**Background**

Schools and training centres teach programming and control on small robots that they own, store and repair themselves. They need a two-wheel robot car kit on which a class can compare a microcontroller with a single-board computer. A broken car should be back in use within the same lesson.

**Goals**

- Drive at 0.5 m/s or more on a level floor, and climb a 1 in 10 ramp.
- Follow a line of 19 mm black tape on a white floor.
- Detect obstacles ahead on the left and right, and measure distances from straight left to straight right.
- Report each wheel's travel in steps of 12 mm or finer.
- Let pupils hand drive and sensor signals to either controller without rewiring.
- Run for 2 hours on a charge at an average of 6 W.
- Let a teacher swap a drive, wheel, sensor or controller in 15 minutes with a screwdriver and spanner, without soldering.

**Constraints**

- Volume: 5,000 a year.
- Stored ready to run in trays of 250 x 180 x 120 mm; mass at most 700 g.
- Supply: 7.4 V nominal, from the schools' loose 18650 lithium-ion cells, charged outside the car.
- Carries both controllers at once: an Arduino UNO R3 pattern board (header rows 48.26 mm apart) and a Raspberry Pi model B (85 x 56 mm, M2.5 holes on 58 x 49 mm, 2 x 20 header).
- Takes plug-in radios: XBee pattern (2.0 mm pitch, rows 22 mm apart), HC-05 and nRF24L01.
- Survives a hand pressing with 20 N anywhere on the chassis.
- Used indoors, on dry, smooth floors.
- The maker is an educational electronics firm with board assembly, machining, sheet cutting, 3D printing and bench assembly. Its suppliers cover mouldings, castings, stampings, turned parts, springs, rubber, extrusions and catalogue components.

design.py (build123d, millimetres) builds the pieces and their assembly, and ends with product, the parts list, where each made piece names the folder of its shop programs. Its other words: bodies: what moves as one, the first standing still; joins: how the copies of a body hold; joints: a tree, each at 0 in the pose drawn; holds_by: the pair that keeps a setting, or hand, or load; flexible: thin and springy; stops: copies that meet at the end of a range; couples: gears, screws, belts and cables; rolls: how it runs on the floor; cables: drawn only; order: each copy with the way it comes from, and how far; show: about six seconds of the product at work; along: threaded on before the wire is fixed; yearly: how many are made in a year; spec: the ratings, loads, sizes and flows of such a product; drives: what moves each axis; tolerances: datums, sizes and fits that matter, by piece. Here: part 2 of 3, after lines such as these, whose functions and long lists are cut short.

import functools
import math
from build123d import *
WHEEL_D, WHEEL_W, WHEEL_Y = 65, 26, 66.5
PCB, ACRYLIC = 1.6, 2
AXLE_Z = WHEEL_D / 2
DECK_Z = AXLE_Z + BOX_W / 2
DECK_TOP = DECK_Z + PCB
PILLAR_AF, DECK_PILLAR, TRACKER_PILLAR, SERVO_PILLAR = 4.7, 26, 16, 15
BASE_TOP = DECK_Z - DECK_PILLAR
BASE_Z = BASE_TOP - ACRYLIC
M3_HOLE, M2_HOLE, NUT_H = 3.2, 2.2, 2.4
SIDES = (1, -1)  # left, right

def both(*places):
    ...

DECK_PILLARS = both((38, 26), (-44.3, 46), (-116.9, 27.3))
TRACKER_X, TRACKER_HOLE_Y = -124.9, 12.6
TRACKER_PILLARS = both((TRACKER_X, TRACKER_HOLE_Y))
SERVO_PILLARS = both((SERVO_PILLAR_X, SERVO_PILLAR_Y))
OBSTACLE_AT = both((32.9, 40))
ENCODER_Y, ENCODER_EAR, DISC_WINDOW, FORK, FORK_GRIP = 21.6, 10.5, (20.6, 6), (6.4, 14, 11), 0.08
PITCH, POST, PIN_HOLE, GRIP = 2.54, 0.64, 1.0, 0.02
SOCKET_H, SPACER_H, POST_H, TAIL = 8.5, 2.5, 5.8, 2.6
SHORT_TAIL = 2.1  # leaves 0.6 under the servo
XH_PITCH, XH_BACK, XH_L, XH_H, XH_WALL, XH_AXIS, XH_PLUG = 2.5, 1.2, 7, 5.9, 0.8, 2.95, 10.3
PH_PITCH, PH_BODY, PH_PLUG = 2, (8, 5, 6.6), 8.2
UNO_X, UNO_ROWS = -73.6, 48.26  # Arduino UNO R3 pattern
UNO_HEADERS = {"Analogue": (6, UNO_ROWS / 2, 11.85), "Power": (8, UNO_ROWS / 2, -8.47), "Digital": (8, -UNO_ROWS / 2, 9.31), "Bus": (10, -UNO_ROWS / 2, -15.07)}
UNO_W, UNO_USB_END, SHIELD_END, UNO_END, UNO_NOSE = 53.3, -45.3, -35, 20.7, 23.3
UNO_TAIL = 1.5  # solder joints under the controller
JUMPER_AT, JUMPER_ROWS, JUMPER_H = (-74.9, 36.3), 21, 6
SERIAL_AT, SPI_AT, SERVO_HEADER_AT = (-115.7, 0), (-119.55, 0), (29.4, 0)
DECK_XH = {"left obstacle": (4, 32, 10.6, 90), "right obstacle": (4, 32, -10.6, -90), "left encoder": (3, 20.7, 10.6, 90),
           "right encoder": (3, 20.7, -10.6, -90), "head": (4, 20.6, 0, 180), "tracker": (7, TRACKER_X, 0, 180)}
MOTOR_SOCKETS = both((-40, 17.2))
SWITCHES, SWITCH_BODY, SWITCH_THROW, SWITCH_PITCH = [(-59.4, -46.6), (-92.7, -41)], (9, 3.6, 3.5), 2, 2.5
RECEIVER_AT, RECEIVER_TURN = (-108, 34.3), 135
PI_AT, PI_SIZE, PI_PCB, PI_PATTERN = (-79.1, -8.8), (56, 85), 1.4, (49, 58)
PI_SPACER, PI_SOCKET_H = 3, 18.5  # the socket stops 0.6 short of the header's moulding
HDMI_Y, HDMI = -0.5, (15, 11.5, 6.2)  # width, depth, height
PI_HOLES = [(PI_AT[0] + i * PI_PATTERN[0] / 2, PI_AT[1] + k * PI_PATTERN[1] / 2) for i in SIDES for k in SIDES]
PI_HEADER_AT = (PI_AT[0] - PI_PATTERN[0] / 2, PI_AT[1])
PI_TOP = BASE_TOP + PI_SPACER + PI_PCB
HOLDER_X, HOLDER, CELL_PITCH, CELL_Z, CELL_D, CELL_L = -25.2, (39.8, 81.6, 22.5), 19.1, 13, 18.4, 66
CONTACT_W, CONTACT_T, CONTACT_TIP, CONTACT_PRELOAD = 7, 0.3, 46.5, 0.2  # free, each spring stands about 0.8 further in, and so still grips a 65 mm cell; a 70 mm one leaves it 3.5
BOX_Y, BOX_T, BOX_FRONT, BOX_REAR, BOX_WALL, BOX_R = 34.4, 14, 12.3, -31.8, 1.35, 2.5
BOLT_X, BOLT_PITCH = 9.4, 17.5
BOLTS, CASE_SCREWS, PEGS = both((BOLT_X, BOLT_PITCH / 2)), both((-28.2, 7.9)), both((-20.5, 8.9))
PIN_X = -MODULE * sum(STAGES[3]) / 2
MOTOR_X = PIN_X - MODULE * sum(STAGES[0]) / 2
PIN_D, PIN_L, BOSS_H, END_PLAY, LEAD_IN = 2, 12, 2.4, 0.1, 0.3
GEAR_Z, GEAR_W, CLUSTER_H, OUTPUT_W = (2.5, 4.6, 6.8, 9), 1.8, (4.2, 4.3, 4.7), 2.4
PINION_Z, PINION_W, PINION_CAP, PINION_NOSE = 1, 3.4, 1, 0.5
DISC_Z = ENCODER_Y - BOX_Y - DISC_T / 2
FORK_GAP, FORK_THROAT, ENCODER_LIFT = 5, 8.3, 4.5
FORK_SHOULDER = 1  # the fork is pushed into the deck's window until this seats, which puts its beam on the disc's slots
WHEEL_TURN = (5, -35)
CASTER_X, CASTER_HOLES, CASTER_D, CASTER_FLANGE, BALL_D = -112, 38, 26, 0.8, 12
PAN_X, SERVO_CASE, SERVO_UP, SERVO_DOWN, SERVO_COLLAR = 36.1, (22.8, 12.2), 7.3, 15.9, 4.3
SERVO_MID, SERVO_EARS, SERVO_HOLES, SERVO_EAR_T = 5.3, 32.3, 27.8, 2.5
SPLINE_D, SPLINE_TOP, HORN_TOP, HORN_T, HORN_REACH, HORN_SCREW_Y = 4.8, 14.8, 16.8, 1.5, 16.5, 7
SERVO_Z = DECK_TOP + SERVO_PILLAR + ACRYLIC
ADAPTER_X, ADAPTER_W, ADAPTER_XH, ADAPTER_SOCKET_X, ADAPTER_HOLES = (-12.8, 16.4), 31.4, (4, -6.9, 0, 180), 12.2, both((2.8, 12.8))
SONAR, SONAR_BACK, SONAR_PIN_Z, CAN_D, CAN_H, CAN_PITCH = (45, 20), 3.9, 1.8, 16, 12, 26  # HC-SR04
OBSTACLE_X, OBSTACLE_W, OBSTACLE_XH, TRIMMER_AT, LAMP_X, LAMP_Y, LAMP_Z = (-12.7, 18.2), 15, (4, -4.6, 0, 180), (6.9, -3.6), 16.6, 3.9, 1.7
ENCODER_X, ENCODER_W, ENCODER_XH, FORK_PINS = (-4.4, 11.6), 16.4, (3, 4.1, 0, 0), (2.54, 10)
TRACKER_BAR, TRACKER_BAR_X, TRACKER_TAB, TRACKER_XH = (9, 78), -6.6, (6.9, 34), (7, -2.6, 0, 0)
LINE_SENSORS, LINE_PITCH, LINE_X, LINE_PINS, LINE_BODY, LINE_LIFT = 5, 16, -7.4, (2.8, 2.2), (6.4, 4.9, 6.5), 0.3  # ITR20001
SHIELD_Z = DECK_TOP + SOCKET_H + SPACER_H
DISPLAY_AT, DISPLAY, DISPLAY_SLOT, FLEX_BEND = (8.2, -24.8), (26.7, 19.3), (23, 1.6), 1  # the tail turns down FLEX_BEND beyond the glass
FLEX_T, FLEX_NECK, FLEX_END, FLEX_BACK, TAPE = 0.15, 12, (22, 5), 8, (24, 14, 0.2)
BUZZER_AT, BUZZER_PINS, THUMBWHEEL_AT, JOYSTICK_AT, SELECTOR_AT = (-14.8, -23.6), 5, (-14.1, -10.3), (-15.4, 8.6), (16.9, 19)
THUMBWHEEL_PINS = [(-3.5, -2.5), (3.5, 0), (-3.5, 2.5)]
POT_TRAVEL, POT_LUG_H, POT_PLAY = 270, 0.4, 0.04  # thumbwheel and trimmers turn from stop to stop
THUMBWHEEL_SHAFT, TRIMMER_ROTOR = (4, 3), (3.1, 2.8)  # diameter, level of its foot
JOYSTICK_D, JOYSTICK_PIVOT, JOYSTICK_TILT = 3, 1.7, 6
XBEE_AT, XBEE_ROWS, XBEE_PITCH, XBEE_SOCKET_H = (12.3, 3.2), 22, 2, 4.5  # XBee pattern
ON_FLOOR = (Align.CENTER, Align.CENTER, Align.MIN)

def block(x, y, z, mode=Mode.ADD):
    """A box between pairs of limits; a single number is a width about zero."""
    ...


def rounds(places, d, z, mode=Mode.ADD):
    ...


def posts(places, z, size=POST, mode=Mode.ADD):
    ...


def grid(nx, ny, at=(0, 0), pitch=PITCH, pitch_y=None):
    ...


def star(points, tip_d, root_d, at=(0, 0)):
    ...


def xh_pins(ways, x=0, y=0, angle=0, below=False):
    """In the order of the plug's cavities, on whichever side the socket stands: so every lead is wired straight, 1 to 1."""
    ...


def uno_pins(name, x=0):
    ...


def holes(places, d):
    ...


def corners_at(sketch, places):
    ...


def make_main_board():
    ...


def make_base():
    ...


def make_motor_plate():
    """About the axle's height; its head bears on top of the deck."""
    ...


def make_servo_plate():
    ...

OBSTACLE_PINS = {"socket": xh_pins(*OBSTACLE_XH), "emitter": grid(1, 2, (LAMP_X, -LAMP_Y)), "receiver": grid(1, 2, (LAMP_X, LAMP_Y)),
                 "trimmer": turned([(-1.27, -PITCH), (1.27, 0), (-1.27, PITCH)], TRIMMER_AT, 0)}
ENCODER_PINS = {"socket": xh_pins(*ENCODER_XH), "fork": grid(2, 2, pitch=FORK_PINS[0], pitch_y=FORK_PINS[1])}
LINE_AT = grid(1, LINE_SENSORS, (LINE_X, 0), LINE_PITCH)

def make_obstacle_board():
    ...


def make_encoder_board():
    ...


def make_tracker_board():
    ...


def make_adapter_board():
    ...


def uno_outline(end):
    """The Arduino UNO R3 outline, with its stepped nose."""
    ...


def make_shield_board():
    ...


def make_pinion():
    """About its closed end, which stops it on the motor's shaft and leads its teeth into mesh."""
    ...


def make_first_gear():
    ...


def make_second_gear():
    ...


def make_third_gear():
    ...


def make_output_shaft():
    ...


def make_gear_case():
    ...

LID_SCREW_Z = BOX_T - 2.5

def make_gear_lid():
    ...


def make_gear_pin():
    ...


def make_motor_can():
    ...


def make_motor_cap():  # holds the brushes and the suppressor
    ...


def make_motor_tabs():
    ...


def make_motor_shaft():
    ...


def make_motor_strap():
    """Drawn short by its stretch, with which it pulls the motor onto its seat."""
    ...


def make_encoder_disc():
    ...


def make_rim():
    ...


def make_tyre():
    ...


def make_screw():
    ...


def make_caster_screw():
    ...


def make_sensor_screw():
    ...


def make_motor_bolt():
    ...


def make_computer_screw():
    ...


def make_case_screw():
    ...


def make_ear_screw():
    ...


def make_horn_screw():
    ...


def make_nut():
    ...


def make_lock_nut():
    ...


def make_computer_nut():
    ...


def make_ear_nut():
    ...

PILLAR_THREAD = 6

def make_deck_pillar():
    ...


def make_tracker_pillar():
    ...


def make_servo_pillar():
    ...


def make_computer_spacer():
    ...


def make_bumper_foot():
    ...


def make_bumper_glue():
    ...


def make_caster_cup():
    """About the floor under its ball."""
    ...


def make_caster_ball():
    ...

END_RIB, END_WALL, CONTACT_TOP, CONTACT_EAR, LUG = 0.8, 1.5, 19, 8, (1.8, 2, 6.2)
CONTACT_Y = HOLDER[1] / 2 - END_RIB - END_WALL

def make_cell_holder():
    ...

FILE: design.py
def make_cell_contacts():
    """The pair that grips one cell: solder tab, ear, leg and spring of one strip each, drawn into the cell by their preload."""
    t, top, nose, leg = CONTACT_T, CONTACT_TOP, CELL_L / 2 - CONTACT_PRELOAD, CONTACT_Y - CONTACT_T
    with BuildPart() as contact:
        with BuildSketch(Plane.YZ):
            with BuildLine():
                Polyline((nose + 2.3, top - t), (leg, top - t), (leg, 0), (CONTACT_TIP, 0), (CONTACT_TIP, t), (CONTACT_Y, t), (CONTACT_Y, top), (nose + 2.2, top))
                ThreePointArc((nose + 2.2, top), (nose, CELL_Z), (nose + 1.4, 8))
                Line((nose + 1.4, 8), (nose + 1.65, 8.15))
                ThreePointArc((nose + 1.65, 8.15), (nose + t, CELL_Z), (nose + 2.3, top - t))
            make_face()
        extrude(amount=CONTACT_W / 2, both=True)
        with BuildSketch(Plane.XZ.offset(-CONTACT_Y - END_WALL)) as ear:
            Rectangle(CONTACT_W, CONTACT_EAR, align=(Align.CENTER, Align.MIN))
            fillet(ear.vertices().group_by(Axis.Y)[-1], 3)
            with Locations((0, LUG[1])):
                Rectangle(LUG[0] + 0.2, LUG[2] - LUG[1], align=(Align.CENTER, Align.MIN), mode=Mode.SUBTRACT)
        extrude(amount=-t)
        mirror(about=Plane.XZ)
    return contact.part


def make_cell():
    with BuildPart() as cell:
        rounds([(0, 0)], CELL_D - 0.4, (-CELL_L / 2 + 0.2, CELL_L / 2 - 1.2))
        fillet(cell.edges().filter_by(GeomType.CIRCLE), 0.8)
        rounds([(0, 0)], 12, (-CELL_L / 2, 0))
        rounds([(0, 0)], 7, (0, CELL_L / 2))
    return cell.part


def make_cell_sleeve():
    with BuildPart() as sleeve:
        rounds([(0, 0)], CELL_D, (-CELL_L / 2, CELL_L / 2 - 1))
        fillet(sleeve.edges().filter_by(GeomType.CIRCLE), 1)
        add(make_cell(), mode=Mode.SUBTRACT)
        rounds([(0, 0)], 13, (-CELL_L, CELL_L), Mode.SUBTRACT)
    return sleeve.part


# ---------------------------------------------------------------- connectors, each standing on its board at z = 0
def strip(nx, ny, z, bores=None, pitch=PITCH, post=POST, tails=False):
    """The moulding of a header or socket, with a square bore for each contact."""
    pins = grid(nx, ny, pitch=pitch)
    with BuildPart() as body:
        block(nx * pitch - 0.04, ny * pitch - 0.04, z)
        posts(pins, bores or z, post - GRIP, Mode.SUBTRACT)
        if tails:
            posts(pins, (-TAIL, 0), post * 0.8)
    return body.part


def contacts(nx, ny, z, pitch=PITCH, post=POST):
    with BuildPart() as pins:
        posts(grid(nx, ny, pitch=pitch), z, post)
    return pins.part


def make_stacking_socket(ways):
    return strip(1, ways, (0, SOCKET_H))


def make_stacking_pins(ways):
    return contacts(1, ways, (-PCB - SPACER_H - POST_H, 2))


def make_header(ways):
    return strip(1, ways, (0, SPACER_H))


def make_header_pins(ways):
    return contacts(1, ways, (-TAIL, SPACER_H + POST_H))


def make_pin_block(nx, ny):
    return strip(nx, ny, (0, SPACER_H))


def make_block_pins(nx, ny):
    return contacts(nx, ny, (-SHORT_TAIL, SPACER_H + POST_H))


def make_socket(rows):
    return strip(rows, 4, (0, SOCKET_H), (2, SOCKET_H), tails=True)


def make_computer_socket():
    return strip(2, 20, (0, PI_SOCKET_H))


def make_computer_socket_pins():
    return contacts(2, 20, (-TAIL, PI_SOCKET_H - POST_H - 0.5))


def make_jumper():
    with BuildPart() as jumper:
        block(PITCH - 0.06, 2 * PITCH - 0.1, (0, JUMPER_H))
        posts(grid(1, 2), (0, JUMPER_H), POST - GRIP, Mode.SUBTRACT)
    return jumper.part


def make_servo_plug():
    return strip(3, 1, (0, 12), (0, POST_H + 0.5))


def xh_width(ways):
    return (ways - 1) * XH_PITCH + 4.9


def xh_bores(ways, x, size=POST, mode=Mode.SUBTRACT):
    with Locations(*[(x[0], y, XH_AXIS) for _, y in xh_pins(ways)]):
        Box(x[1] - x[0], size, size, align=(Align.MIN, Align.CENTER, Align.CENTER), mode=mode)


def xh_keys(ways, mode):
    for _, y in (xh_pins(ways)[0], xh_pins(ways)[-1]):
        block((XH_BACK + 3.2, XH_BACK + XH_L), (y - 0.6, y + 0.6), (XH_H - XH_WALL, XH_H - 0.3 * (mode == Mode.ADD)), mode)


def make_xh_socket(ways):
    """XH side entry, the short body without side legs: its pins stand on x = 0 and its mouth faces +x."""
    with BuildPart() as socket:
        block((XH_BACK, XH_BACK + XH_L), xh_width(ways), (0, XH_H))
        block((XH_BACK + 1.6, XH_BACK + XH_L), xh_width(ways) - 2 * XH_WALL, (XH_WALL, XH_H - XH_WALL), Mode.SUBTRACT)
        xh_keys(ways, Mode.SUBTRACT)
        xh_bores(ways, (XH_BACK, XH_BACK + 1.6))
    return socket.part


def make_xh_pins(ways):
    with BuildPart() as pins:
        posts(xh_pins(ways), (-TAIL, XH_AXIS))
        xh_bores(ways, (-POST / 2, XH_BACK + 6), mode=Mode.ADD)
    return pins.part


def make_xh_plug(ways):
    with BuildPart() as plug:
        block((XH_BACK + 1.6, XH_PLUG), xh_width(ways) - 2 * XH_WALL + GRIP, (XH_WALL, XH_H - XH_WALL))
        block((XH_PLUG - 0.9, XH_PLUG), xh_width(ways), (XH_WALL, XH_H + 0.5))
        xh_keys(ways, Mode.ADD)
        xh_bores(ways, (XH_BACK, XH_BACK + 6.3))
        xh_bores(ways, (XH_PLUG - 2, XH_PLUG), 1.7)
    return plug.part


def make_motor_socket():
    """JST PH top entry, surface mounted."""
    length, width, height = PH_BODY
    with BuildPart() as socket:
        block(length, width, (0, height))
        block(length - 2.4, width - 1.2, (2, height), Mode.SUBTRACT)
        block(1.6, (0, -width), (3, height), Mode.SUBTRACT)
        for x, _ in grid(2, 1, pitch=PH_PITCH):
            block((x - 0.25, x + 0.25), (0, width / 2 + 3), (0, 0.3))
    return socket.part


def make_motor_plug():
    length, width, height = PH_BODY
    with BuildPart() as plug:
        block(length - 2.4 + GRIP, width - 1.2, (2, PH_PLUG))
        block(length - 1, width - 0.6, (PH_PLUG - 0.8, PH_PLUG))
        posts(grid(2, 1, pitch=PH_PITCH), (PH_PLUG - 2, PH_PLUG), 1.4, Mode.SUBTRACT)
    return plug.part


# ---------------------------------------------------------------- parts on the boards
def make_switch_frame():
    length, width, height = SWITCH_BODY
    with BuildPart() as frame:
        block(length, width, (height - 1.6, height))
        block(length - 0.6, width - 0.6, (0, height - 0.3), Mode.SUBTRACT)
        block(1.5 + SWITCH_THROW, 1.6, (0, height), Mode.SUBTRACT)
        for x, y in grid(3, 2, pitch=SWITCH_PITCH, pitch_y=width):
            block((x - 0.3, x + 0.3), (y, y * 2.1), (0, 0.3))
    return frame.part


def make_switch_base():
    length, width, height = SWITCH_BODY
    with BuildPart() as base:
        block(length, width, (0, height - 1.6))
    return base.part


def make_switch_slider():
    _, width, height = SWITCH_BODY
    with BuildPart() as slider:
        block(4.5, width - 0.7, (height - 1.55, height - 0.35))
        block(1.5, 1.5, (height - 0.5, height + 2))
    return slider.part


def make_remote_receiver():
    with BuildPart() as receiver:
        block((-1.4, 2), 6.2, (3, 10))
        fillet(receiver.edges().group_by(Axis.Z)[-1], 0.6)
        with Locations((2, 0, 7)):
            Sphere(2.2)
        block((-3, -1.4), 7, (0, 11), Mode.SUBTRACT)
        posts(grid(1, 3), (-TAIL, 3), 0.5)
    return receiver.part


LAMP_BACK = OBSTACLE_X[1] - LAMP_X + 0.2


def make_lamp():
    """A 5 mm lamp lying along x, about the holes of its legs."""
    with BuildPart() as lamp:
        with BuildSketch(Plane.XY.offset(LAMP_Z)):
            with BuildLine():
                Polyline(*[(LAMP_BACK + x, r) for x, r in ((6.1, 2.5), (1, 2.5), (1, 2.9), (0, 2.9), (0, 0), (8.6, 0))])
                TangentArc((LAMP_BACK + 6.1, 2.5), (LAMP_BACK + 8.6, 0), tangent=(1, 0))
            make_face()
        revolve(axis=Axis((0, 0, LAMP_Z), (1, 0, 0)))
    return lamp.part


def make_lamp_legs():
    with BuildPart() as legs:
        posts(grid(1, 2), (-TAIL, LAMP_Z), 0.5)
        for _, y in grid(1, 2):
            block((-0.25, LAMP_BACK), (y - 0.25, y + 0.25), (LAMP_Z - 0.25, LAMP_Z + 0.25))
    return legs.part


def stop_lug(d, foot, towards):
    """Half of the angle that a potentiometer's travel leaves; one lug stands in its body, and one on its rotor."""
    span = (360 - POT_TRAVEL) / 2
    with Locations(Location((0, 0, foot), (0, 0, towards - span / 2))):
        Cylinder(d / 2, POT_LUG_H, span, align=None)


def rotor_seat(d, foot, top):
    rounds([(0, 0)], d, (foot, top), Mode.SUBTRACT)
    stop_lug(d, foot, 180)


def rotor_shaft(d, foot, top):
    rounds([(0, 0)], d - POT_PLAY, (foot + POT_LUG_H, top))
    stop_lug(d - POT_PLAY, foot, 0)


def make_trimmer():
    with BuildPart() as trimmer:
        block(6.8, 7, (0, 4.8))
        chamfer(trimmer.edges().filter_by(Axis.Z), 0.3)
        rotor_seat(*TRIMMER_ROTOR, 4.8)
        with Locations((0, 0, 4.8)):
            with PolarLocations(2.4, 10, 45, 300):
                Box(0.9, 0.3, 0.4, mode=Mode.SUBTRACT)
        posts([(x - TRIMMER_AT[0], y - TRIMMER_AT[1]) for x, y in OBSTACLE_PINS["trimmer"]], (-TAIL, 0), 0.5)
    return trimmer.part


def make_trimmer_rotor():
    with BuildPart() as rotor:
        rotor_shaft(*TRIMMER_ROTOR, 4.7)
        with Locations(*[Location((0, 0, 3.8), (0, 0, s * 45)) for s in SIDES]):
            Box(2.5, 0.6, 1, align=ON_FLOOR, mode=Mode.SUBTRACT)
    return rotor.part


def make_fork():
    with BuildPart() as fork:
        block(FORK[0], FORK[1], (0, FORK[2]))
        fillet(fork.edges().filter_by(Axis.Z), 0.6)
        chamfer(fork.edges().group_by(Axis.Z)[-1], 0.5)
        with BuildSketch():
            RectangleRounded(FORK[0], FORK[1] + 2 * FORK_SHOULDER, 0.6)
        extrude(amount=ENCODER_LIFT)
        block(FORK[0] + 1, FORK_GAP, (FORK[2] - FORK_THROAT, FORK[2]), Mode.SUBTRACT)
        block(0.8, FORK_GAP + 1, (FORK[2] - 3.5, FORK[2] - 1.5), Mode.SUBTRACT)  # apertures
        posts(ENCODER_PINS["fork"], (-TAIL + 0.4, 0), 0.5)
    return fork.part


def make_line_sensor():
    depth, width, height = LINE_BODY
    with BuildPart() as sensor:
        block(depth, width, (LINE_LIFT, LINE_LIFT + height))
        rounds(grid(2, 1, pitch=3.1), 2.6, (height - 1, height + LINE_LIFT), Mode.SUBTRACT)
        posts(grid(2, 2, (0, 0), *LINE_PINS), (-TAIL, LINE_LIFT), 0.5)
    return sensor.part


def make_display_glass():
    with BuildPart() as glass:
        block(*DISPLAY, (0, 1))
        block(DISPLAY[0], (-DISPLAY[1] / 2, 5.2), (1, 1.6))
        block(15, (5.2, 7.6), (1, 1.5))  # driver chip under its seal
    return glass.part


def make_display_tail():
    """From the glass's ledge down through the shield's slot, and back to the lands underneath."""
    bend, top, low, t = DISPLAY[1] / 2 + FLEX_BEND, 1, -TAPE[2] - PCB, FLEX_T
    end = bend - FLEX_BACK
    with BuildPart() as tail:
        with BuildSketch(Plane.YZ) as side:
            Polygon((end, low), (end, low - t), (bend + t, low - t), (bend + t, top + t), (7.6, top + t), (7.6, top), (bend, top), (bend, low), align=None)
            fillet(corners_at(side, [(bend, top), (bend, low)]), 0.7)
            fillet(corners_at(side, [(bend + t, top + t), (bend + t, low - t)]), 0.7 + t)
        extrude(amount=FLEX_NECK / 2, both=True)
        block(FLEX_END[0], (end, end + FLEX_END[1]), (low - t, low))
    return tail.part


def make_display_tape():
    with BuildPart() as tape:
        Box(*TAPE, align=ON_FLOOR)
    return tape.part


def make_display_polariser():
    with BuildPart() as film:
        block(DISPLAY[0] - 2, (-DISPLAY[1] / 2 + 1, 4.4), (1.6, 1.8))
    return film.part


def make_display_tab():
    """The pull tab of the film that protects the polariser."""
    with BuildPart() as tab:
        block((-DISPLAY[0] / 2 - 4.5, -DISPLAY[0] / 2 + 2), (-DISPLAY[1] / 2 + 1, -DISPLAY[1] / 2 + 6), (1.8, 1.9))
    return tab.part


BUZZER_D, BUZZER_H = 9.6, 6.6


def make_buzzer():
    with BuildPart() as buzzer:
        rounds([(0, 0)], BUZZER_D, (0, BUZZER_H))
        rounds([(0, 0)], 1.8, (BUZZER_H - 2, BUZZER_H), Mode.SUBTRACT)
        rounds(grid(2, 1, pitch=BUZZER_PINS), 0.6, (-TAIL, 0))
    return buzzer.part


def make_buzzer_seal():
    with BuildPart() as seal:
        rounds([(0, 0)], BUZZER_D - 0.6, (BUZZER_H, BUZZER_H + 0.15))
        rounds([(0, -BUZZER_D / 2)], 3.2, (BUZZER_H, BUZZER_H + 0.15))
    return seal.part


def make_thumbwheel_body():
    with BuildPart() as body:
        rounds([(0, 0)], 10.6, (0, 5.6))
        rotor_seat(*THUMBWHEEL_SHAFT, 5.6)
        posts(THUMBWHEEL_PINS, (-TAIL, 0), 0.6)
    return body.part


def make_thumbwheel_clip():
    """The sheet-metal legs that hold the potentiometer's body."""
    with BuildPart() as clip:
        rounds([(0, 0)], 11.2, (0, 5.2))
        rounds([(0, 0)], 10.6, (0, 5.2), Mode.SUBTRACT)
        block(6, 12, (0, 5.2), Mode.INTERSECT)
        block(2.6, 12, (0, 3.8), Mode.SUBTRACT)
    return clip.part


def make_thumbwheel():
    with BuildPart() as wheel:
        with BuildSketch(Plane.XY.offset(6.4)):
            Circle(6)
            with PolarLocations(6.2, 18):
                Circle(0.65, mode=Mode.SUBTRACT)
        extrude(amount=2.6)
        rotor_shaft(*THUMBWHEEL_SHAFT, 6.4)
        block(0.9, 5, (8, 9), Mode.SUBTRACT)
    return wheel.part


def make_joystick_body():
    with BuildPart() as body:
        block(7.4, 7.4, (0, 1.9))
        chamfer(body.edges().filter_by(Axis.Z), 1)
        rounds([(0, 0)], 5.2, (1.9, 2.6))
        with Locations((0, 0, JOYSTICK_PIVOT)):  # the stem tilts until it meets the cone
            lean, r = math.radians(JOYSTICK_TILT), JOYSTICK_D / 2 + 0.01
            Sphere(r, mode=Mode.SUBTRACT)
            Cone(r / math.cos(lean), r / math.cos(lean) + math.tan(lean), 1, align=ON_FLOOR, mode=Mode.SUBTRACT)
        for x, y in grid(2, 3, pitch=8.2, pitch_y=1.5):
            block((x - 0.6, x + 0.6), (y - 0.35, y + 0.35), (0, 0.25))
    return body.part


def make_joystick_stem():
    with BuildPart() as stem:
        rounds([(0, 0)], JOYSTICK_D, (JOYSTICK_PIVOT, 5.2))
        fillet(stem.edges().group_by(Axis.Z)[-1], 0.6)
        with Locations((0, 0, JOYSTICK_PIVOT)):
            Sphere(JOYSTICK_D / 2, arc_size2=0, align=None)
    return stem.part


def make_zigbee_socket():
    return strip(10, 1, (0, XBEE_SOCKET_H), (0.8, XBEE_SOCKET_H), XBEE_PITCH, 0.5, True)


# ---------------------------------------------------------------- bought modules
def chips(items, z, way=1):
    """Packages (x, y, length, width, height) on a face at z."""
    with BuildPart() as part:
        for x, y, length, width, height in items:
            block((x - length / 2, x + length / 2), (y - width / 2, y + width / 2), (z, z + way * height))
    return part.part


def meander(at, along, turns, pitch, height, z):
    """A printed aerial: turns strokes of that height, pitch apart along y."""
    with BuildPart() as aerial:
        for k in range(turns):
            y = at[1] + along * k * pitch
            block((at[0], at[0] + height), (y - 0.25, y + 0.25), z)
            if k:
                x = at[0] + height * (k % 2)
                block((x - 0.25, x + 0.25), (y + along * 0.25, y - along * (pitch + 0.25)), z)
    return aerial.part


def on_back(x, z):
    """The face at x of an upright board that looks to the tail, with its own x upward from z."""
    return Location((x, 0, z), (0, -90, 0))


def crystal(at, length, width, z, turn=0):
    with BuildSketch(Plane.XY.offset(z[0])) as can:
        with Locations(at):
            SlotOverall(length, width, rotation=turn)
    extrude(can.sketch, z[1] - z[0])


UNO_PORT_AT = (-24.5, -40.5)  # three spare pins beside the USB socket


def make_uno_board():
    with BuildPart() as board:
        with BuildSketch():
            add(uno_outline(UNO_USB_END))
            holes([(24.1, -31.3), (-24.1, -30.1), (19, 20.7), (-8.9, 20.7)], M3_HOLE)
        extrude(amount=PCB)
    return board.part


def make_uno_sockets():
    with BuildPart() as sockets:
        for ways, x, y in UNO_HEADERS.values():
            with Locations((x, y, PCB)):
                add(strip(1, ways, (0, SOCKET_H), (2, SOCKET_H)))
        with Locations((*UNO_PORT_AT, PCB)):
            add(strip(1, 3, (0, SPACER_H)))
    return sockets.part


def make_uno_joints():
    with BuildPart() as joints:
        with Locations(*[(x, y, -UNO_TAIL) for name in UNO_HEADERS for x, y in uno_pins(name)]):
            Cone(POST / 2, 0.9, UNO_TAIL, align=ON_FLOOR)
    return joints.part


def make_uno_chips():
    return chips([(3, 3, 9, 9, 1.2), (-7, -25, 7.8, 10.2, 1.8), (9, -26, 7, 6.5, 1.7), (19, -38.3, 9, 14, 10.5), (0, 18, 7.6, 5, 2.5), (15, -17, 3, 3, 1.1)], PCB)


def make_uno_metal():  # USB socket, reset button and crystal
    with BuildPart() as metal:
        block((-15.3, -7.7), (UNO_USB_END - 0.6, UNO_USB_END + 5), (PCB, PCB + 2.8))
        block((-15, -8), (UNO_USB_END - 0.6, UNO_USB_END + 4), (PCB + 0.3, PCB + 2.5), Mode.SUBTRACT)
        block((-22, -18), (-43, -37), (PCB, PCB + 2.5))
        posts(grid(1, 3, UNO_PORT_AT), (PCB, PCB + SPACER_H + POST_H))
        crystal((3, -8), 11, 4.5, (PCB, PCB + 3.6))
    return metal.part


PI_PORT_END = 54.5


def make_pi_board():
    with BuildPart() as board:
        with BuildSketch():
            with Locations((0, 10)):
                RectangleRounded(*PI_SIZE, 3)
            holes(grid(2, 2, (0, 0), *PI_PATTERN), 2.75)
        extrude(amount=PI_PCB)
    return board.part


def make_pi_ports():
    z, edge = PI_PCB, PI_SIZE[0] / 2
    with BuildPart() as ports:
        for x in (-19, -1):  # double USB
            block((x - 7.2, x + 7.2), (PI_PORT_END - 17.2, PI_PORT_END), (z, z + 15.8))
            for level in (z + 1.4, z + 9.6):
                block((x - 6.3, x + 6.3), (PI_PORT_END - 9, PI_PORT_END), (level, level + 5.2), Mode.SUBTRACT)
                block((x - 5.6, x + 5.6), (PI_PORT_END - 9, PI_PORT_END - 0.6), (level + 2.8, level + 4.6))
            for side in SIDES:  # spring tabs and the slot of the middle shield
                wall = (x + side * 6.9, x + side * 7.2)
                block(wall, (PI_PORT_END - 10, PI_PORT_END - 5), (z + 7.6, z + 8.8), Mode.SUBTRACT)
                for level in (z + 4, z + 12.6):
                    block(wall, (PI_PORT_END - 6.4, PI_PORT_END - 0.8), (level - 1.5, level + 1.5), Mode.SUBTRACT)
                    block(wall, (PI_PORT_END - 5.8, PI_PORT_END - 0.8), (level - 1, level + 1))
        block((9.8, 25.7), (PI_PORT_END - 21.3, PI_PORT_END), (z, z + 13.5))  # Ethernet
        block((11.8, 23.7), (PI_PORT_END - 14, PI_PORT_END), (z + 3, z + 11), Mode.SUBTRACT)
        for y, width, depth, height in ((HDMI_Y, *HDMI), (-21.9, 7.6, 5.6, 2.8)):  # HDMI, micro USB
            block((edge + 1 - depth, edge + 1), (y - width / 2, y + width / 2), (z, z + height))
            block((edge + 2 - depth, edge + 1), (y - width / 2 + 0.4, y + width / 2 - 0.4), (z + 0.4, z + height - 0.4), Mode.SUBTRACT)
    return ports.part

def make_pi_chips():
    with BuildPart() as part:
        add(chips([(-3, -5.5, 14, 14, 1.2), (-7, 24, 9, 9, 1), (0, -28.5, 22, 3.5, 5.5), (16.5, 12.5, 22, 3.5, 5.5), (22.5, 21, 13, 7, 6)], PI_PCB))
        with Locations((-PI_PATTERN[0] / 2, 0, PI_PCB)):
            add(strip(2, 20, (0, SPACER_H)))
    return part.part


def make_pi_pins():
    with BuildPart() as pins:
        posts(grid(2, 20, (-PI_PATTERN[0] / 2, 0)), (PI_PCB, PI_PCB + SPACER_H + POST_H))
    return pins.part


def angled_pins(level, reach):
    """Four right-angle pins about the mouth of their socket, into a board that stands ahead of it."""
    with BuildPart() as pins:
        posts(grid(1, 4), (-POST_H, level))
        for _, y in grid(1, 4):
            block((-POST / 2, reach), (y - POST / 2, y + POST / 2), (level - POST / 2, level + POST / 2))
    return pins.part


def angled_spacer(level, back):
    block((back - SPACER_H, back), 4 * PITCH, (level - 1.25, level + 1.25))
    add(angled_pins(level, back), mode=Mode.SUBTRACT)


BT_BACK, BT_FOOT, BT_SIZE, BT_PIN_Z = 3.8, 2.5, (16, 35.8), 4.2  # HC-05
BT_TOP = BT_FOOT + BT_SIZE[1]


def make_bluetooth_board():
    with BuildPart() as board:
        block((BT_BACK, BT_BACK + PCB), BT_SIZE[0], (BT_FOOT, BT_TOP))
        add(make_bluetooth_pins(), mode=Mode.SUBTRACT)
    return board.part


def make_bluetooth_radio():
    with BuildPart() as radio:
        block((BT_BACK - 0.8, BT_BACK), 13, (BT_TOP - 27, BT_TOP))
    return radio.part


def make_bluetooth_chips():
    with BuildPart() as part:
        angled_spacer(BT_PIN_Z, BT_BACK)
        block((BT_BACK - 1.8, BT_BACK - 0.8), (-5.5, 2.5), (BT_TOP - 18.5, BT_TOP - 10.5))
        block((BT_BACK - 1.8, BT_BACK - 0.8), (-5.5, 2.5), (BT_TOP - 26, BT_TOP - 20))
    return part.part


def make_bluetooth_parts():
    """Crystal and small parts of the radio, about the top of its face."""
    return chips([(-13, 4.5, 4.6, 2.8, 0.9)] + [(x, y, 1, 0.6, 0.5) for x, y in grid(2, 5, (-7.8, 0), 1.8, 2.4) + grid(4, 2, (-21, 4.5), 2, 1.4)], 0)


def make_bluetooth_aerial():
    return meander((-4.4, -5.25), 1, 8, 1.5, 3.4, (0, 0.06))


def make_bluetooth_pins():
    return angled_pins(BT_PIN_Z, BT_BACK + PCB + 0.8)


def make_bluetooth_sleeve():
    z = (BT_FOOT + 4, BT_TOP - 5)
    with BuildPart() as sleeve:
        block((BT_BACK - 2, BT_BACK + PCB + 0.2), BT_SIZE[0] + 0.4, z)
        block((BT_BACK - 1.8, BT_BACK + PCB), BT_SIZE[0], z, Mode.SUBTRACT)
    return sleeve.part


NRF_X, NRF_Y, NRF_TOP = (-24.4, 2.6), (-5.6, 9.2), SPACER_H + PCB  # nRF24L01, about the mouth of its socket


def make_nrf_board():
    with BuildPart() as board:
        block(NRF_X, NRF_Y, (SPACER_H, NRF_TOP))
        block(2 * PITCH, 4 * PITCH, (0, SPACER_H))
        posts(grid(2, 4), (0, NRF_TOP), mode=Mode.SUBTRACT)
        add(chips([(-9.5, 0.5, 4, 4, 0.9), (-14, -1.5, 1, 2.5, 0.5), (-14, 1.8, 1, 2.5, 0.5), (-5.5, -2.5, 1, 3, 0.5)], NRF_TOP))
    return board.part


def make_nrf_metal():
    with BuildPart() as metal:
        posts(grid(2, 4), (-POST_H, NRF_TOP + 0.8))
        crystal((-9, 6.4), 10.5, 4, (NRF_TOP, NRF_TOP + 3.4))
        add(chips([(x, y, 0.6, 1.2, 0.4) for x, y in grid(5, 1, (-10, -3.6), 1.4) + grid(1, 3, (-16.2, 0), 2)], NRF_TOP))
    return metal.part


def make_nrf_aerial():
    return meander((NRF_X[0] + 1, -2), 1, 7, 1.5, 4.5, (NRF_TOP, NRF_TOP + 0.06))


XBEE_SPACER, XBEE_X, XBEE_W = 2, (-10.6, 17.4), 24.4
XBEE_TOP = XBEE_SPACER + PCB
XBEE_LEGS = grid(10, 2, pitch=XBEE_PITCH, pitch_y=XBEE_ROWS)


def make_zigbee_board():
    with BuildPart() as board:
        with BuildSketch(Plane.XY.offset(XBEE_SPACER)) as plan:
            with Locations((sum(XBEE_X) / 2, 0)):
                Rectangle(XBEE_X[1] - XBEE_X[0], XBEE_W)
            chamfer(plan.vertices().group_by(Axis.X)[-1], 6)
        extrude(amount=PCB)
        posts(XBEE_LEGS, (0, XBEE_TOP), 0.5, Mode.SUBTRACT)
    return board.part


def make_zigbee_chips():
    with BuildPart() as part:
        add(chips([(-2, 0.7, 6, 6, 0.9), (9, -1.5, 1, 3, 0.5), (6, 3, 2, 1, 0.5), (-2, 5.8, 3, 1, 0.5)], XBEE_TOP))
        with Locations(*both((0, XBEE_ROWS / 2))):
            add(strip(10, 1, (0, XBEE_SPACER), None, XBEE_PITCH, 0.5))
    return part.part


def make_zigbee_metal():
    with BuildPart() as metal:
        posts(XBEE_LEGS, (-3.4, XBEE_TOP + 0.6), 0.5)
        add(chips([(5.4, -2.1, 3.2, 2.5, 0.8), (-4, -4.6, 4, 1.6, 0.8)] + [(x, y, 0.6, 2, 0.3) for x, y in grid(12, 2, (0, 0), 1.5, 15.5)], XBEE_TOP))
        add(chips([(x, y, 1, 0.5, 0.4) for x, y in grid(1, 4, (3.2, 3), 1.1) + grid(2, 3, (-7, 3), 1.6, 1.1) + grid(3, 1, (5.6, -5), 1.5)], XBEE_TOP))
    return metal.part


def make_zigbee_aerial():
    return meander((12.4, -5), 1, 7, 1.6, 3.8, (XBEE_TOP, XBEE_TOP + 0.06))


SONAR_FOOT, SONAR_FACE = 1.3 - SONAR_PIN_Z, SONAR_BACK + PCB
SONAR_MID = SONAR_FOOT + SONAR[1] / 2
SONAR_CHIPS = [(17.5, 8.7, 3.9), (0, 8.7, 3.9), (-18, 3.9, 9.9)]  # y, width, height


def make_sonar_board():
    with BuildPart() as board:
        with BuildSketch(Plane.YZ.offset(SONAR_BACK)):
            with Locations((0, SONAR_MID)):
                Rectangle(*SONAR)
            holes(grid(2, 2, (0, SONAR_MID), SONAR[0] - 3, SONAR[1] - 3), 1.8)
        extrude(amount=PCB)
        add(angled_pins(SONAR_FOOT + SONAR_PIN_Z, SONAR_FACE + 1), mode=Mode.SUBTRACT)
    return board.part


def make_sonar_can():
    with BuildPart() as can:
        Cylinder(CAN_D / 2, CAN_H, align=ON_FLOOR)
        fillet(can.edges().group_by(Axis.Z)[-1], 0.7)
        rounds([(0, 0)], CAN_D - 3, (CAN_H - 1.6, CAN_H), Mode.SUBTRACT)
    return can.part


def make_sonar_mesh():
    with BuildPart() as mesh:
        rounds([(0, 0)], CAN_D - 3, (CAN_H - 1.6, CAN_H - 0.4))
        with Locations((0, 0, CAN_H - 0.4)):
            with GridLocations(1, 1, 12, 1):
                Box(0.45, CAN_D, 0.6, mode=Mode.SUBTRACT)
            with GridLocations(1, 1, 1, 12):
                Box(CAN_D, 0.45, 0.6, mode=Mode.SUBTRACT)
    return mesh.part


def make_sonar_metal():
    with BuildPart() as metal:
        add(angled_pins(SONAR_FOOT + SONAR_PIN_Z, SONAR_FACE + 0.8))
        with BuildSketch(Plane.YZ.offset(SONAR_FACE)):
            with Locations((0, SONAR_FOOT + SONAR[1] - 2.8)):
                SlotOverall(10.4, 4)
        extrude(amount=3.4)
        legs = [(x, y, 1, 0.45, 0.6) for at in SONAR_CHIPS[:2] for x, y in grid(2, 7, (0, at[0]), 4.9, 1.27)] + [(x, y, 0.45, 1, 0.6) for x, y in grid(8, 2, (0, SONAR_CHIPS[2][0]), 1.27, 4.9)]
        small = [(x, y, 0.9, 1.7, 0.5) for x, y in grid(7, 1, (0, 7.8), 2.2) + grid(6, 1, (-1, -7.8), 2.2) + grid(2, 2, (0, 17), 15, 3)]
        add(on_back(SONAR_BACK, SONAR_MID) * chips(legs + small + [(x, y, 1.6, 1.6, 1) for x, y in grid(2, 2, (0, 0), 10, CAN_PITCH)], 0))
    return metal.part


def make_sonar_chips():
    with BuildPart() as part:
        angled_spacer(SONAR_FOOT + SONAR_PIN_Z, SONAR_BACK)
        for y, width, height in SONAR_CHIPS:
            block((SONAR_BACK - 1.5, SONAR_BACK), (y - width / 2, y + width / 2), (SONAR_MID - height / 2, SONAR_MID + height / 2))
    return part.part


# ---------------------------------------------------------------- servo
SERVO_TOP, SERVO_LEAD_Z = SERVO_UP + SERVO_COLLAR, 4 - SERVO_DOWN
SERVO_EAR_HOLES = grid(2, 1, (SERVO_MID, 0), SERVO_HOLES)
HORN_WEB = SPLINE_TOP + 0.8


def make_servo_case():
    length, width = SERVO_CASE
    ends = (SERVO_MID - length / 2, SERVO_MID + length / 2)
    with BuildPart() as case:
        block(ends, width, (-SERVO_DOWN, SERVO_UP))
        fillet(case.edges().filter_by(Axis.Z), 0.6)
        for z in (-1.5, 4.5 - SERVO_DOWN):  # seams of lid and floor
            with BuildSketch(Plane.XY.offset(z)):
                with Locations((SERVO_MID, 0)):
                    Rectangle(length + 1, width + 1)
                    Rectangle(length - 0.5, width - 0.5, mode=Mode.SUBTRACT)
            extrude(amount=0.25, mode=Mode.SUBTRACT)
        with BuildSketch():
            with Locations((SERVO_MID, 0)):
                RectangleRounded(SERVO_EARS, width, 1)
            holes(SERVO_EAR_HOLES, M2_HOLE)
        extrude(amount=SERVO_EAR_T)
        rounds([(0, 0)], 11.6, (SERVO_UP, SERVO_TOP))
        rounds([(6.6, 0)], 5.6, (SERVO_UP, SERVO_TOP))
        rounds([(0, 0)], SPLINE_D + 0.1, (SERVO_TOP - 5, SERVO_TOP), Mode.SUBTRACT)
        block((ends[0], ends[0] + 1.5), 4, (SERVO_LEAD_Z - 0.85, SERVO_LEAD_Z + 0.85), Mode.SUBTRACT)
    return case.part


def spline_section():
    """The servo's 21-tooth spline."""
    with BuildSketch() as section:
        Polygon(*star(21, SPLINE_D, SPLINE_D - 0.5), align=None)
    return section.sketch


def make_servo_output():
    with BuildPart() as output:
        rounds([(0, 0)], SPLINE_D, (SERVO_TOP - 5, SERVO_TOP + 0.4))
        extrude(Plane.XY.offset(SERVO_TOP) * spline_section(), SPLINE_TOP - SERVO_TOP)
        rounds([(0, 0)], 1.3, (SPLINE_TOP - 5.5, SPLINE_TOP), Mode.SUBTRACT)
    return output.part


def make_horn():
    with BuildPart() as horn:
        with BuildSketch(Plane.XY.offset(HORN_TOP - HORN_T)):
            tip = HORN_REACH - 2
            Polygon((3.4, 0), (2, tip), (-2, tip), (-3.4, 0), (-2, -tip), (2, -tip), align=None)
            with Locations(*both((0, tip))):
                Circle(2)
            holes(both(*[(0, HORN_SCREW_Y + 2.5 * k) for k in range(4)]), 1.2)
        extrude(amount=HORN_T)
        rounds([(0, 0)], 7.2, (SERVO_TOP + 0.4, HORN_TOP))
        extrude(Plane.XY.offset(SERVO_TOP) * spline_section(), SPLINE_TOP - SERVO_TOP, mode=Mode.SUBTRACT)
        rounds([(0, 0)], 4.6, (HORN_WEB, HORN_TOP), Mode.SUBTRACT)
        rounds([(0, 0)], 2, (SERVO_TOP, HORN_TOP), Mode.SUBTRACT)
    return horn.part


# ---------------------------------------------------------------- places
def up(at, z, turn=0):
    return Location((*at, z), (0, 0, turn))


def down(at, z, turn=0):
    """Hanging under a face at z."""
    return up(at, z, turn) * Rot(180, 0, 0)


def xh_on(board, socket, below=False):
    _, x, y, turn = socket
    return board * (down((x, y), 0, turn) if below else up((x, y), PCB, turn))


def cells_across(turn):
    return [Location((HOLDER_X + s * CELL_PITCH / 2, 0, DECK_TOP + CELL_Z), (s * turn, 0, 0)) for s in SIDES]


DECK = Pos(0, 0, DECK_Z)
BOXES = [Location((0, s * BOX_Y, AXLE_Z), (-s * 90, 0, 0)) for s in SIDES]
SHAFTS = [box * Rot(0, 0, turn) for box, turn in zip(BOXES, WHEEL_TURN)]
WHEELS = [shaft * Pos(0, 0, WHEEL_Y - BOX_Y) for shaft in SHAFTS]
OBSTACLES = [up(at, DECK_TOP + NUT_H) for at in OBSTACLE_AT]
ENCODERS = [up(at, DECK_TOP + ENCODER_LIFT) for at in both((0, ENCODER_Y))]
TRACKER_Z = DECK_Z - TRACKER_PILLAR - PCB
TRACKER = up((TRACKER_X, 0), TRACKER_Z)
SERVO = up((PAN_X, 0), SERVO_Z)
ADAPTER = SERVO * Pos(0, 0, HORN_TOP)
SONAR_AT = ADAPTER * Pos(ADAPTER_SOCKET_X, 0, PCB + SOCKET_H)
SHIELD = up((UNO_X, 0), SHIELD_Z)
UNO = up((UNO_X, 0), DECK_Z - SPACER_H - SOCKET_H - PCB)
COMPUTER = up(PI_AT, PI_TOP - PI_PCB)
BUMPER = COMPUTER * down((PI_SIZE[0] / 2 + 1 - HDMI[1] / 2, HDMI_Y), PI_PCB + HDMI[2])
BLUETOOTH, NRF = up(SERIAL_AT, DECK_TOP + SOCKET_H), up(SPI_AT, DECK_TOP + SOCKET_H)
PANEL = SHIELD * up(DISPLAY_AT, PCB + TAPE[2])
ZIGBEE = SHIELD * up(XBEE_AT, PCB + XBEE_SOCKET_H)
XH = {**{name: xh_on(DECK, socket, True) for name, socket in DECK_XH.items()}, "adapter": xh_on(ADAPTER, ADAPTER_XH, True), "tracker board": xh_on(TRACKER, TRACKER_XH),
      **{f"{side} obstacle board": xh_on(at, OBSTACLE_XH) for side, at in zip(("left", "right"), OBSTACLES)},
      **{f"{side} encoder board": xh_on(at, ENCODER_XH) for side, at in zip(("left", "right"), ENCODERS)}}
XH4 = ["left obstacle", "right obstacle", "head", "left obstacle board", "right obstacle board", "adapter"]
XH3 = ["left encoder", "right encoder", "left encoder board", "right encoder board"]
XH7 = ["tracker", "tracker board"]
MOTOR_PLUGS = [down(at, DECK_Z, 90 + s * 90) for at, s in zip(MOTOR_SOCKETS, SIDES)]
STACK = {name: up((UNO_X + x, y), DECK_TOP) for name, (_, x, y) in UNO_HEADERS.items()}
HEADERS = {name: down((UNO_X + x, y), SHIELD_Z) for name, (_, x, y) in UNO_HEADERS.items()}
SERVO_PLUG_AT = (SERVO_HEADER_AT[0], SERVO_HEADER_AT[1] + PITCH / 2)

if __name__ == "__main__":
    screw, nut, jumper, lamp, legs = make_screw(), make_nut(), make_jumper(), make_lamp(), make_lamp_legs()
    lock_nut, horn_screw, four_socket = make_lock_nut(), make_horn_screw(), make_socket(1)

    def copies(piece, places, within=Location()):
        return [place * within * piece for place in places]

    def each(boards, places):
        return [board * place for board in boards for place in places]

    assembly = Compound(children=[
        DECK * make_main_board(),  # Main board-1
        Pos(0, 0, BASE_Z) * make_base(),  # Base-1
        *copies(make_deck_pillar(), [up(at, BASE_TOP, 30) for at in DECK_PILLARS]),  # Deck pillar
        *copies(make_tracker_pillar(), [up(at, TRACKER_Z + PCB) for at in TRACKER_PILLARS]),  # Tracker pillar
        *copies(make_servo_pillar(), [up(at, DECK_TOP) for at in SERVO_PILLARS]),  # Servo pillar
        *copies(screw, [up(at, DECK_TOP) for at in DECK_PILLARS + TRACKER_PILLARS] + [up(at, SERVO_Z) for at in SERVO_PILLARS]),  # Screw
        *copies(screw, [down(at, BASE_Z) for at in DECK_PILLARS] + [down(at, TRACKER_Z) for at in TRACKER_PILLARS] + [down(at, DECK_Z) for at in SERVO_PILLARS]),  # Screw
        *copies(make_caster_screw(), [down(at, BASE_Z - CASTER_FLANGE) for at in both((CASTER_X, CASTER_HOLES / 2))]),  # Caster screw
        *copies(lock_nut, [up(at, BASE_TOP, 30) for at in both((CASTER_X, CASTER_HOLES / 2))]),  # Lock nut
        Pos(CASTER_X, 0, 0) * make_caster_cup(),  # Caster cup-1
        Pos(CASTER_X, 0, BALL_D / 2) * make_caster_ball(),  # Caster ball-1
        # Drives
        *copies(make_gear_case(), BOXES),  # Gear case
        *copies(make_gear_lid(), BOXES),  # Gear lid
        *copies(make_case_screw(), each(BOXES, [up(at, LID_SCREW_Z) for at in CASE_SCREWS])),  # Case screw
        *copies(make_gear_pin(), BOXES, Pos(PIN_X, 0, (BOX_T - PIN_L) / 2)),  # Gear pin
        *copies(make_pinion(), BOXES, down((MOTOR_X, 0), PINION_Z + PINION_W + PINION_CAP)),  # Pinion
        *copies(make_first_gear(), BOXES, Pos(PIN_X, 0, GEAR_Z[0])),  # First gear
        *copies(make_second_gear(), BOXES, Pos(0, 0, GEAR_Z[1])),  # Second gear
        *copies(make_third_gear(), BOXES, Pos(PIN_X, 0, GEAR_Z[2])),  # Third gear
        *copies(make_output_shaft(), SHAFTS),  # Output shaft
        *copies(make_motor_can(), BOXES),  # Motor
        *copies(make_motor_cap(), BOXES),  # Motor cap
        *copies(make_motor_tabs(), BOXES),  # Motor tabs
        *copies(make_motor_shaft(), BOXES),  # Motor shaft
        *copies(make_motor_strap(), BOXES),  # Motor strap
        *copies(make_encoder_disc(), SHAFTS, Pos(0, 0, DISC_Z)),  # Encoder disc
        *copies(make_motor_plate(), [Location((BOLT_X, s * y + ACRYLIC / 2, AXLE_Z), (90, 0, 0)) for s in SIDES for y in (BOX_Y - ACRYLIC / 2, BOX_Y + BOX_T + ACRYLIC / 2)]),  # Motor plate
        *copies(make_motor_bolt(), each(BOXES, [up(at, BOX_T + ACRYLIC) for at in BOLTS])),  # Motor bolt
        *copies(lock_nut, each(BOXES, [down(at, -ACRYLIC) for at in BOLTS])),  # Lock nut
        *copies(make_rim(), WHEELS),  # Rim
        *copies(make_tyre(), [WHEELS[0] * Rot(180, 0, 0), WHEELS[1]]),  # Tyre
        # Supply
        up((HOLDER_X, 0), DECK_TOP) * make_cell_holder(),  # Cell holder-1
        *copies(make_cell_contacts(), [up(at, DECK_TOP) for at in grid(2, 1, (HOLDER_X, 0), CELL_PITCH)[::-1]]),  # Cell contacts
        *copies(make_cell(), cells_across(90)),  # Cell
        *copies(make_cell_sleeve(), cells_across(90)),  # Cell sleeve
        *copies(make_switch_base(), [up(at, DECK_TOP) for at in SWITCHES]),  # Switch base
        *copies(make_switch_frame(), [up(at, DECK_TOP) for at in SWITCHES]),  # Switch frame
        *copies(make_switch_slider(), [up(at, DECK_TOP) for at in SWITCHES], Pos(-SWITCH_THROW / 2, 0, 0)),  # Switch slider
        # Connectors of the main board
        STACK["Analogue"] * make_stacking_socket(6),  # Analogue socket-1
        STACK["Analogue"] * make_stacking_pins(6),  # Analogue socket pins-1
        STACK["Power"] * make_stacking_socket(8),  # Power socket-1
        STACK["Power"] * make_stacking_pins(8),  # Power socket pins-1
        STACK["Digital"] * make_stacking_socket(8),  # Digital socket-1
        STACK["Digital"] * make_stacking_pins(8),  # Digital socket pins-1
        STACK["Bus"] * make_stacking_socket(10),  # Bus socket-1
        STACK["Bus"] * make_stacking_pins(10),  # Bus socket pins-1
        up(JUMPER_AT, DECK_TOP) * make_pin_block(JUMPER_ROWS, 3),  # Jumper block-1
        up(JUMPER_AT, DECK_TOP) * make_block_pins(JUMPER_ROWS, 3),  # Jumper block pins-1
        *copies(jumper, [up(at, DECK_TOP + SPACER_H) for at in grid(JUMPER_ROWS, 1, JUMPER_AT)], Pos(0, PITCH / 2, 0)),  # Jumper
        up(SERIAL_AT, DECK_TOP) * four_socket,  # Module socket-1
        up(SPI_AT, DECK_TOP) * make_socket(2),  # Radio socket-1
        down(PI_HEADER_AT, DECK_Z) * make_computer_socket(),  # Computer socket-1
        down(PI_HEADER_AT, DECK_Z) * make_computer_socket_pins(),  # Computer socket pins-1
        *copies(make_pin_block(3, 2), [down(SERVO_HEADER_AT, DECK_Z), SHIELD * up(SELECTOR_AT, PCB)]),  # Pin block
        *copies(make_block_pins(3, 2), [down(SERVO_HEADER_AT, DECK_Z), SHIELD * up(SELECTOR_AT, PCB)]),  # Pin block pins
        down(SERVO_PLUG_AT, DECK_Z - SPACER_H) * make_servo_plug(),  # Servo plug-1
        up(RECEIVER_AT, DECK_TOP, RECEIVER_TURN) * make_remote_receiver(),  # Remote receiver-1
        *copies(make_motor_socket(), MOTOR_PLUGS),  # Motor socket
        *copies(make_motor_plug(), MOTOR_PLUGS),  # Motor plug
        *copies(make_xh_socket(3), [XH[name] for name in XH3]),  # XH3 socket
        *copies(make_xh_pins(3), [XH[name] for name in XH3]),  # XH3 pins
        *copies(make_xh_plug(3), [XH[name] for name in XH3]),  # XH3 plug
        *copies(make_xh_socket(4), [XH[name] for name in XH4]),  # XH4 socket
        *copies(make_xh_pins(4), [XH[name] for name in XH4]),  # XH4 pins
        *copies(make_xh_plug(4), [XH[name] for name in XH4]),  # XH4 plug
        *copies(make_xh_socket(7), [XH[name] for name in XH7]),  # XH7 socket
        *copies(make_xh_pins(7), [XH[name] for name in XH7]),  # XH7 pins
        *copies(make_xh_plug(7), [XH[name] for name in XH7]),  # XH7 plug
        # Sensors
        *copies(make_obstacle_board(), OBSTACLES),  # Obstacle board
        *copies(make_sensor_screw(), OBSTACLES, Pos(0, 0, PCB)),  # Sensor screw
        *copies(nut, [up(at, DECK_TOP) for at in OBSTACLE_AT] + [down(at, DECK_Z) for at in OBSTACLE_AT]),  # Nut
        *copies(lamp, OBSTACLES, Pos(LAMP_X, -LAMP_Y, PCB)),  # Emitter
        *copies(legs, OBSTACLES, Pos(LAMP_X, -LAMP_Y, PCB)),  # Emitter legs
        *copies(lamp, OBSTACLES, Pos(LAMP_X, LAMP_Y, PCB)),  # Phototransistor
        *copies(legs, OBSTACLES, Pos(LAMP_X, LAMP_Y, PCB)),  # Phototransistor legs
        *copies(make_trimmer(), OBSTACLES, up(TRIMMER_AT, PCB)),  # Trimmer
        *copies(make_trimmer_rotor(), OBSTACLES, up(TRIMMER_AT, PCB)),  # Trimmer rotor
        *copies(make_encoder_board(), ENCODERS),  # Encoder board
        *copies(make_fork(), ENCODERS, down((0, 0), 0)),  # Encoder fork
        TRACKER * make_tracker_board(),  # Tracker board-1
        *copies(make_line_sensor(), [TRACKER * down(at, 0) for at in LINE_AT]),  # Line sensor
        # Head
        up((PAN_X + SERVO_MID, 0), SERVO_Z - ACRYLIC) * make_servo_plate(),  # Servo plate-1
        SERVO * make_servo_case(),  # Servo case-1
        SERVO * make_servo_output(),  # Servo output-1
        SERVO * make_horn(),  # Servo horn-1
        *copies(make_ear_screw(), [SERVO * up(at, SERVO_EAR_T) for at in SERVO_EAR_HOLES]),  # Ear screw
        *copies(make_ear_nut(), [SERVO * down(at, -ACRYLIC, 30) for at in SERVO_EAR_HOLES]),  # Ear nut
        *copies(horn_screw, [SERVO * up((0, 0), HORN_WEB)] + [ADAPTER * up(at, PCB) for at in both((0, HORN_SCREW_Y))]),  # Horn screw
        ADAPTER * make_adapter_board(),  # Adapter board-1
        ADAPTER * Pos(ADAPTER_SOCKET_X, 0, PCB) * four_socket,  # Module socket-2
        SONAR_AT * make_sonar_board(),  # Sonar board-1
        SONAR_AT * make_sonar_metal(),  # Sonar pins and crystal-1
        SONAR_AT * make_sonar_chips(),  # Sonar chips-1
        *copies(make_sonar_can(), [SONAR_AT * Location((*at, SONAR_MID), (0, 90, 0)) for at in both((SONAR_FACE, CAN_PITCH / 2))]),  # Sonar can
        *copies(make_sonar_mesh(), [SONAR_AT * Location((*at, SONAR_MID), (0, 90, 0)) for at in both((SONAR_FACE, CAN_PITCH / 2))]),  # Sonar mesh
        # Shield
        SHIELD * make_shield_board(),  # Shield board-1
        HEADERS["Analogue"] * make_header(6),  # Analogue header-1
        HEADERS["Analogue"] * make_header_pins(6),  # Analogue header pins-1
        *copies(make_header(8), [HEADERS["Power"], HEADERS["Digital"]]),  # Eight-way header
        *copies(make_header_pins(8), [HEADERS["Power"], HEADERS["Digital"]]),  # Eight-way header pins
        HEADERS["Bus"] * make_header(10),  # Bus header-1
        HEADERS["Bus"] * make_header_pins(10),  # Bus header pins-1
        *copies(jumper, [SHIELD * up(at, PCB + SPACER_H) for at in grid(3, 1, SELECTOR_AT)]),  # Jumper
        SHIELD * up(DISPLAY_AT, PCB) * make_display_tape(),  # Display tape-1
        PANEL * make_display_glass(),  # Display-1
        PANEL * make_display_tail(),  # Display tail-1
        PANEL * make_display_polariser(),  # Display polariser-1
        PANEL * make_display_tab(),  # Display tab-1
        SHIELD * up(BUZZER_AT, PCB) * make_buzzer(),  # Buzzer-1
        SHIELD * up(BUZZER_AT, PCB) * make_buzzer_seal(),  # Buzzer seal-1
        SHIELD * up(THUMBWHEEL_AT, PCB) * make_thumbwheel_body(),  # Potentiometer-1
        SHIELD * up(THUMBWHEEL_AT, PCB) * make_thumbwheel_clip(),  # Potentiometer legs-1
        SHIELD * up(THUMBWHEEL_AT, PCB) * make_thumbwheel(),  # Thumbwheel-1
        SHIELD * up(JOYSTICK_AT, PCB, 45) * make_joystick_body(),  # Joystick-1
        SHIELD * up(JOYSTICK_AT, PCB) * make_joystick_stem(),  # Joystick stem-1
        *copies(make_zigbee_socket(), [SHIELD * up(at, PCB) for at in grid(1, 2, XBEE_AT, XBEE_ROWS)]),  # ZigBee socket
        # Controllers and radios
        ZIGBEE * make_zigbee_board(),  # ZigBee board-1
        ZIGBEE * make_zigbee_chips(),  # ZigBee chips-1
        ZIGBEE * make_zigbee_metal(),  # ZigBee pins-1
        ZIGBEE * make_zigbee_aerial(),  # ZigBee aerial-1
        BLUETOOTH * make_bluetooth_board(),  # Bluetooth board-1
        BLUETOOTH * make_bluetooth_radio(),  # Bluetooth radio-1
        BLUETOOTH * make_bluetooth_chips(),  # Bluetooth chips-1
        BLUETOOTH * on_back(BT_BACK - 0.8, BT_TOP) * make_bluetooth_parts(),  # Bluetooth parts-1
        BLUETOOTH * on_back(BT_BACK - 0.8, BT_TOP) * make_bluetooth_aerial(),  # Bluetooth aerial-1
        BLUETOOTH * make_bluetooth_pins(),  # Bluetooth pins-1
        BLUETOOTH * make_bluetooth_sleeve(),  # Bluetooth sleeve-1
        NRF * make_nrf_board(),  # Radio board-1
        NRF * make_nrf_metal(),  # Radio pins and crystal-1
        NRF * make_nrf_aerial(),  # Radio aerial-1
        UNO * make_uno_board(),  # Controller board-1
        UNO * make_uno_sockets(),  # Controller sockets-1
        UNO * make_uno_joints(),  # Controller joints-1
        UNO * make_uno_chips(),  # Controller chips-1
        UNO * make_uno_metal(),  # Controller USB and crystal-1
        COMPUTER * make_pi_board(),  # Computer board-1
        COMPUTER * make_pi_ports(),  # Computer ports-1
        COMPUTER * make_pi_chips(),  # Computer chips-1
        COMPUTER * make_pi_pins(),  # Computer pins-1
        BUMPER * make_bumper_foot(),  # Bumper-1
        BUMPER * make_bumper_glue(),  # Bumper adhesive-1
        *copies(make_computer_spacer(), [up(at, BASE_TOP) for at in PI_HOLES]),  # Computer spacer
        *copies(make_computer_screw(), [up(at, PI_TOP) for at in PI_HOLES]),  # Computer screw
        *copies(make_computer_nut(), [down(at, BASE_Z) for at in PI_HOLES]),  # Computer nut
    ])


# ---------------------------------------------------------------- product
BLUE_BOARD, BLUE_ACRYLIC, YELLOW, BLACK, WHITE = "#17477f plastic", "#1a6ee6 plastic", "#f3d516 plastic", "black plastic", "#f0eee6 plastic"
HEADER_YELLOW, LEFT_RIGHT = "#e9c33a plastic", ("left", "right")
PLASTIC, BRASS, TINNED, STEEL = "PA6", ("brass", "brass"), ("brass", "tin"), ("steel", "nickel")
OLED = "OLED display 0.96 inch, 128 x 64, SSD1306, 3.3 V, with a 30-way solder tail"


def made(material, finish, *names):
    return {name: {"folder": name.lower().replace(" ", "_"), "material": material, "finish": finish} for name in names}


def unit(bought, parts):
    """The parts of one bought unit: name: (material, finish, grams)."""
    return {name: {"bought": bought, "material": material, "finish": finish, "grams": grams} for name, (material, finish, grams) in parts.items()}


def connector(bought, name, pins, finish, grams):
    return unit(bought, {name: (PLASTIC, finish, grams), pins: (*TINNED, grams / 2)})


def thread(male, d, pitch, start, end):
    return {"male": male, "d": d, "pitch": pitch, "from": [0, 0, start], "to": [0, 0, end]}


def standoff(name, length, grams):
    return {name: {"bought": f"hexagon standoff M3 x {length}, female-female, {PILLAR_AF} across flats, brass", "material": "brass", "finish": "brass", "grams": grams,
                   "threads": [thread(False, 3, 0.5, 0, PILLAR_THREAD), thread(False, 3, 0.5, length, length - PILLAR_THREAD)]}}


def banded(band, *places):
    """Round features whose band lies evenly about their size."""
    return [{"at": [round(v, 3) for v in at], "size": [-band, band]} for at in places]


def n(name, *numbers):
    return [f"{name}-{k}" for k in numbers]


def upto(name, last, first=1):
    return n(name, *range(first, last + 1))


def nth(k, *names):
    return [f"{name}-{k}" for name in names]


def put(names, way=None, travel=30):
    return {"put": names, **({"from": list(way), "travel": travel} if way else {})}


def group(name, *steps):
    return {"group": name, "steps": list(steps)}

def point(place, at=(0, 0, 0)):
    return [round(v, 3) for v in (place * Pos(*at)).position]


def heading(place, way):
    return [round(v, 3) for v in (place * Pos(*way)).position - place.position]


def xh_copy(name, part):
    ways, names = next((ways, names) for ways, names in ((3, XH3), (4, XH4), (7, XH7)) if name in names)
    return f"XH{ways} {part}-{names.index(name) + 1}"
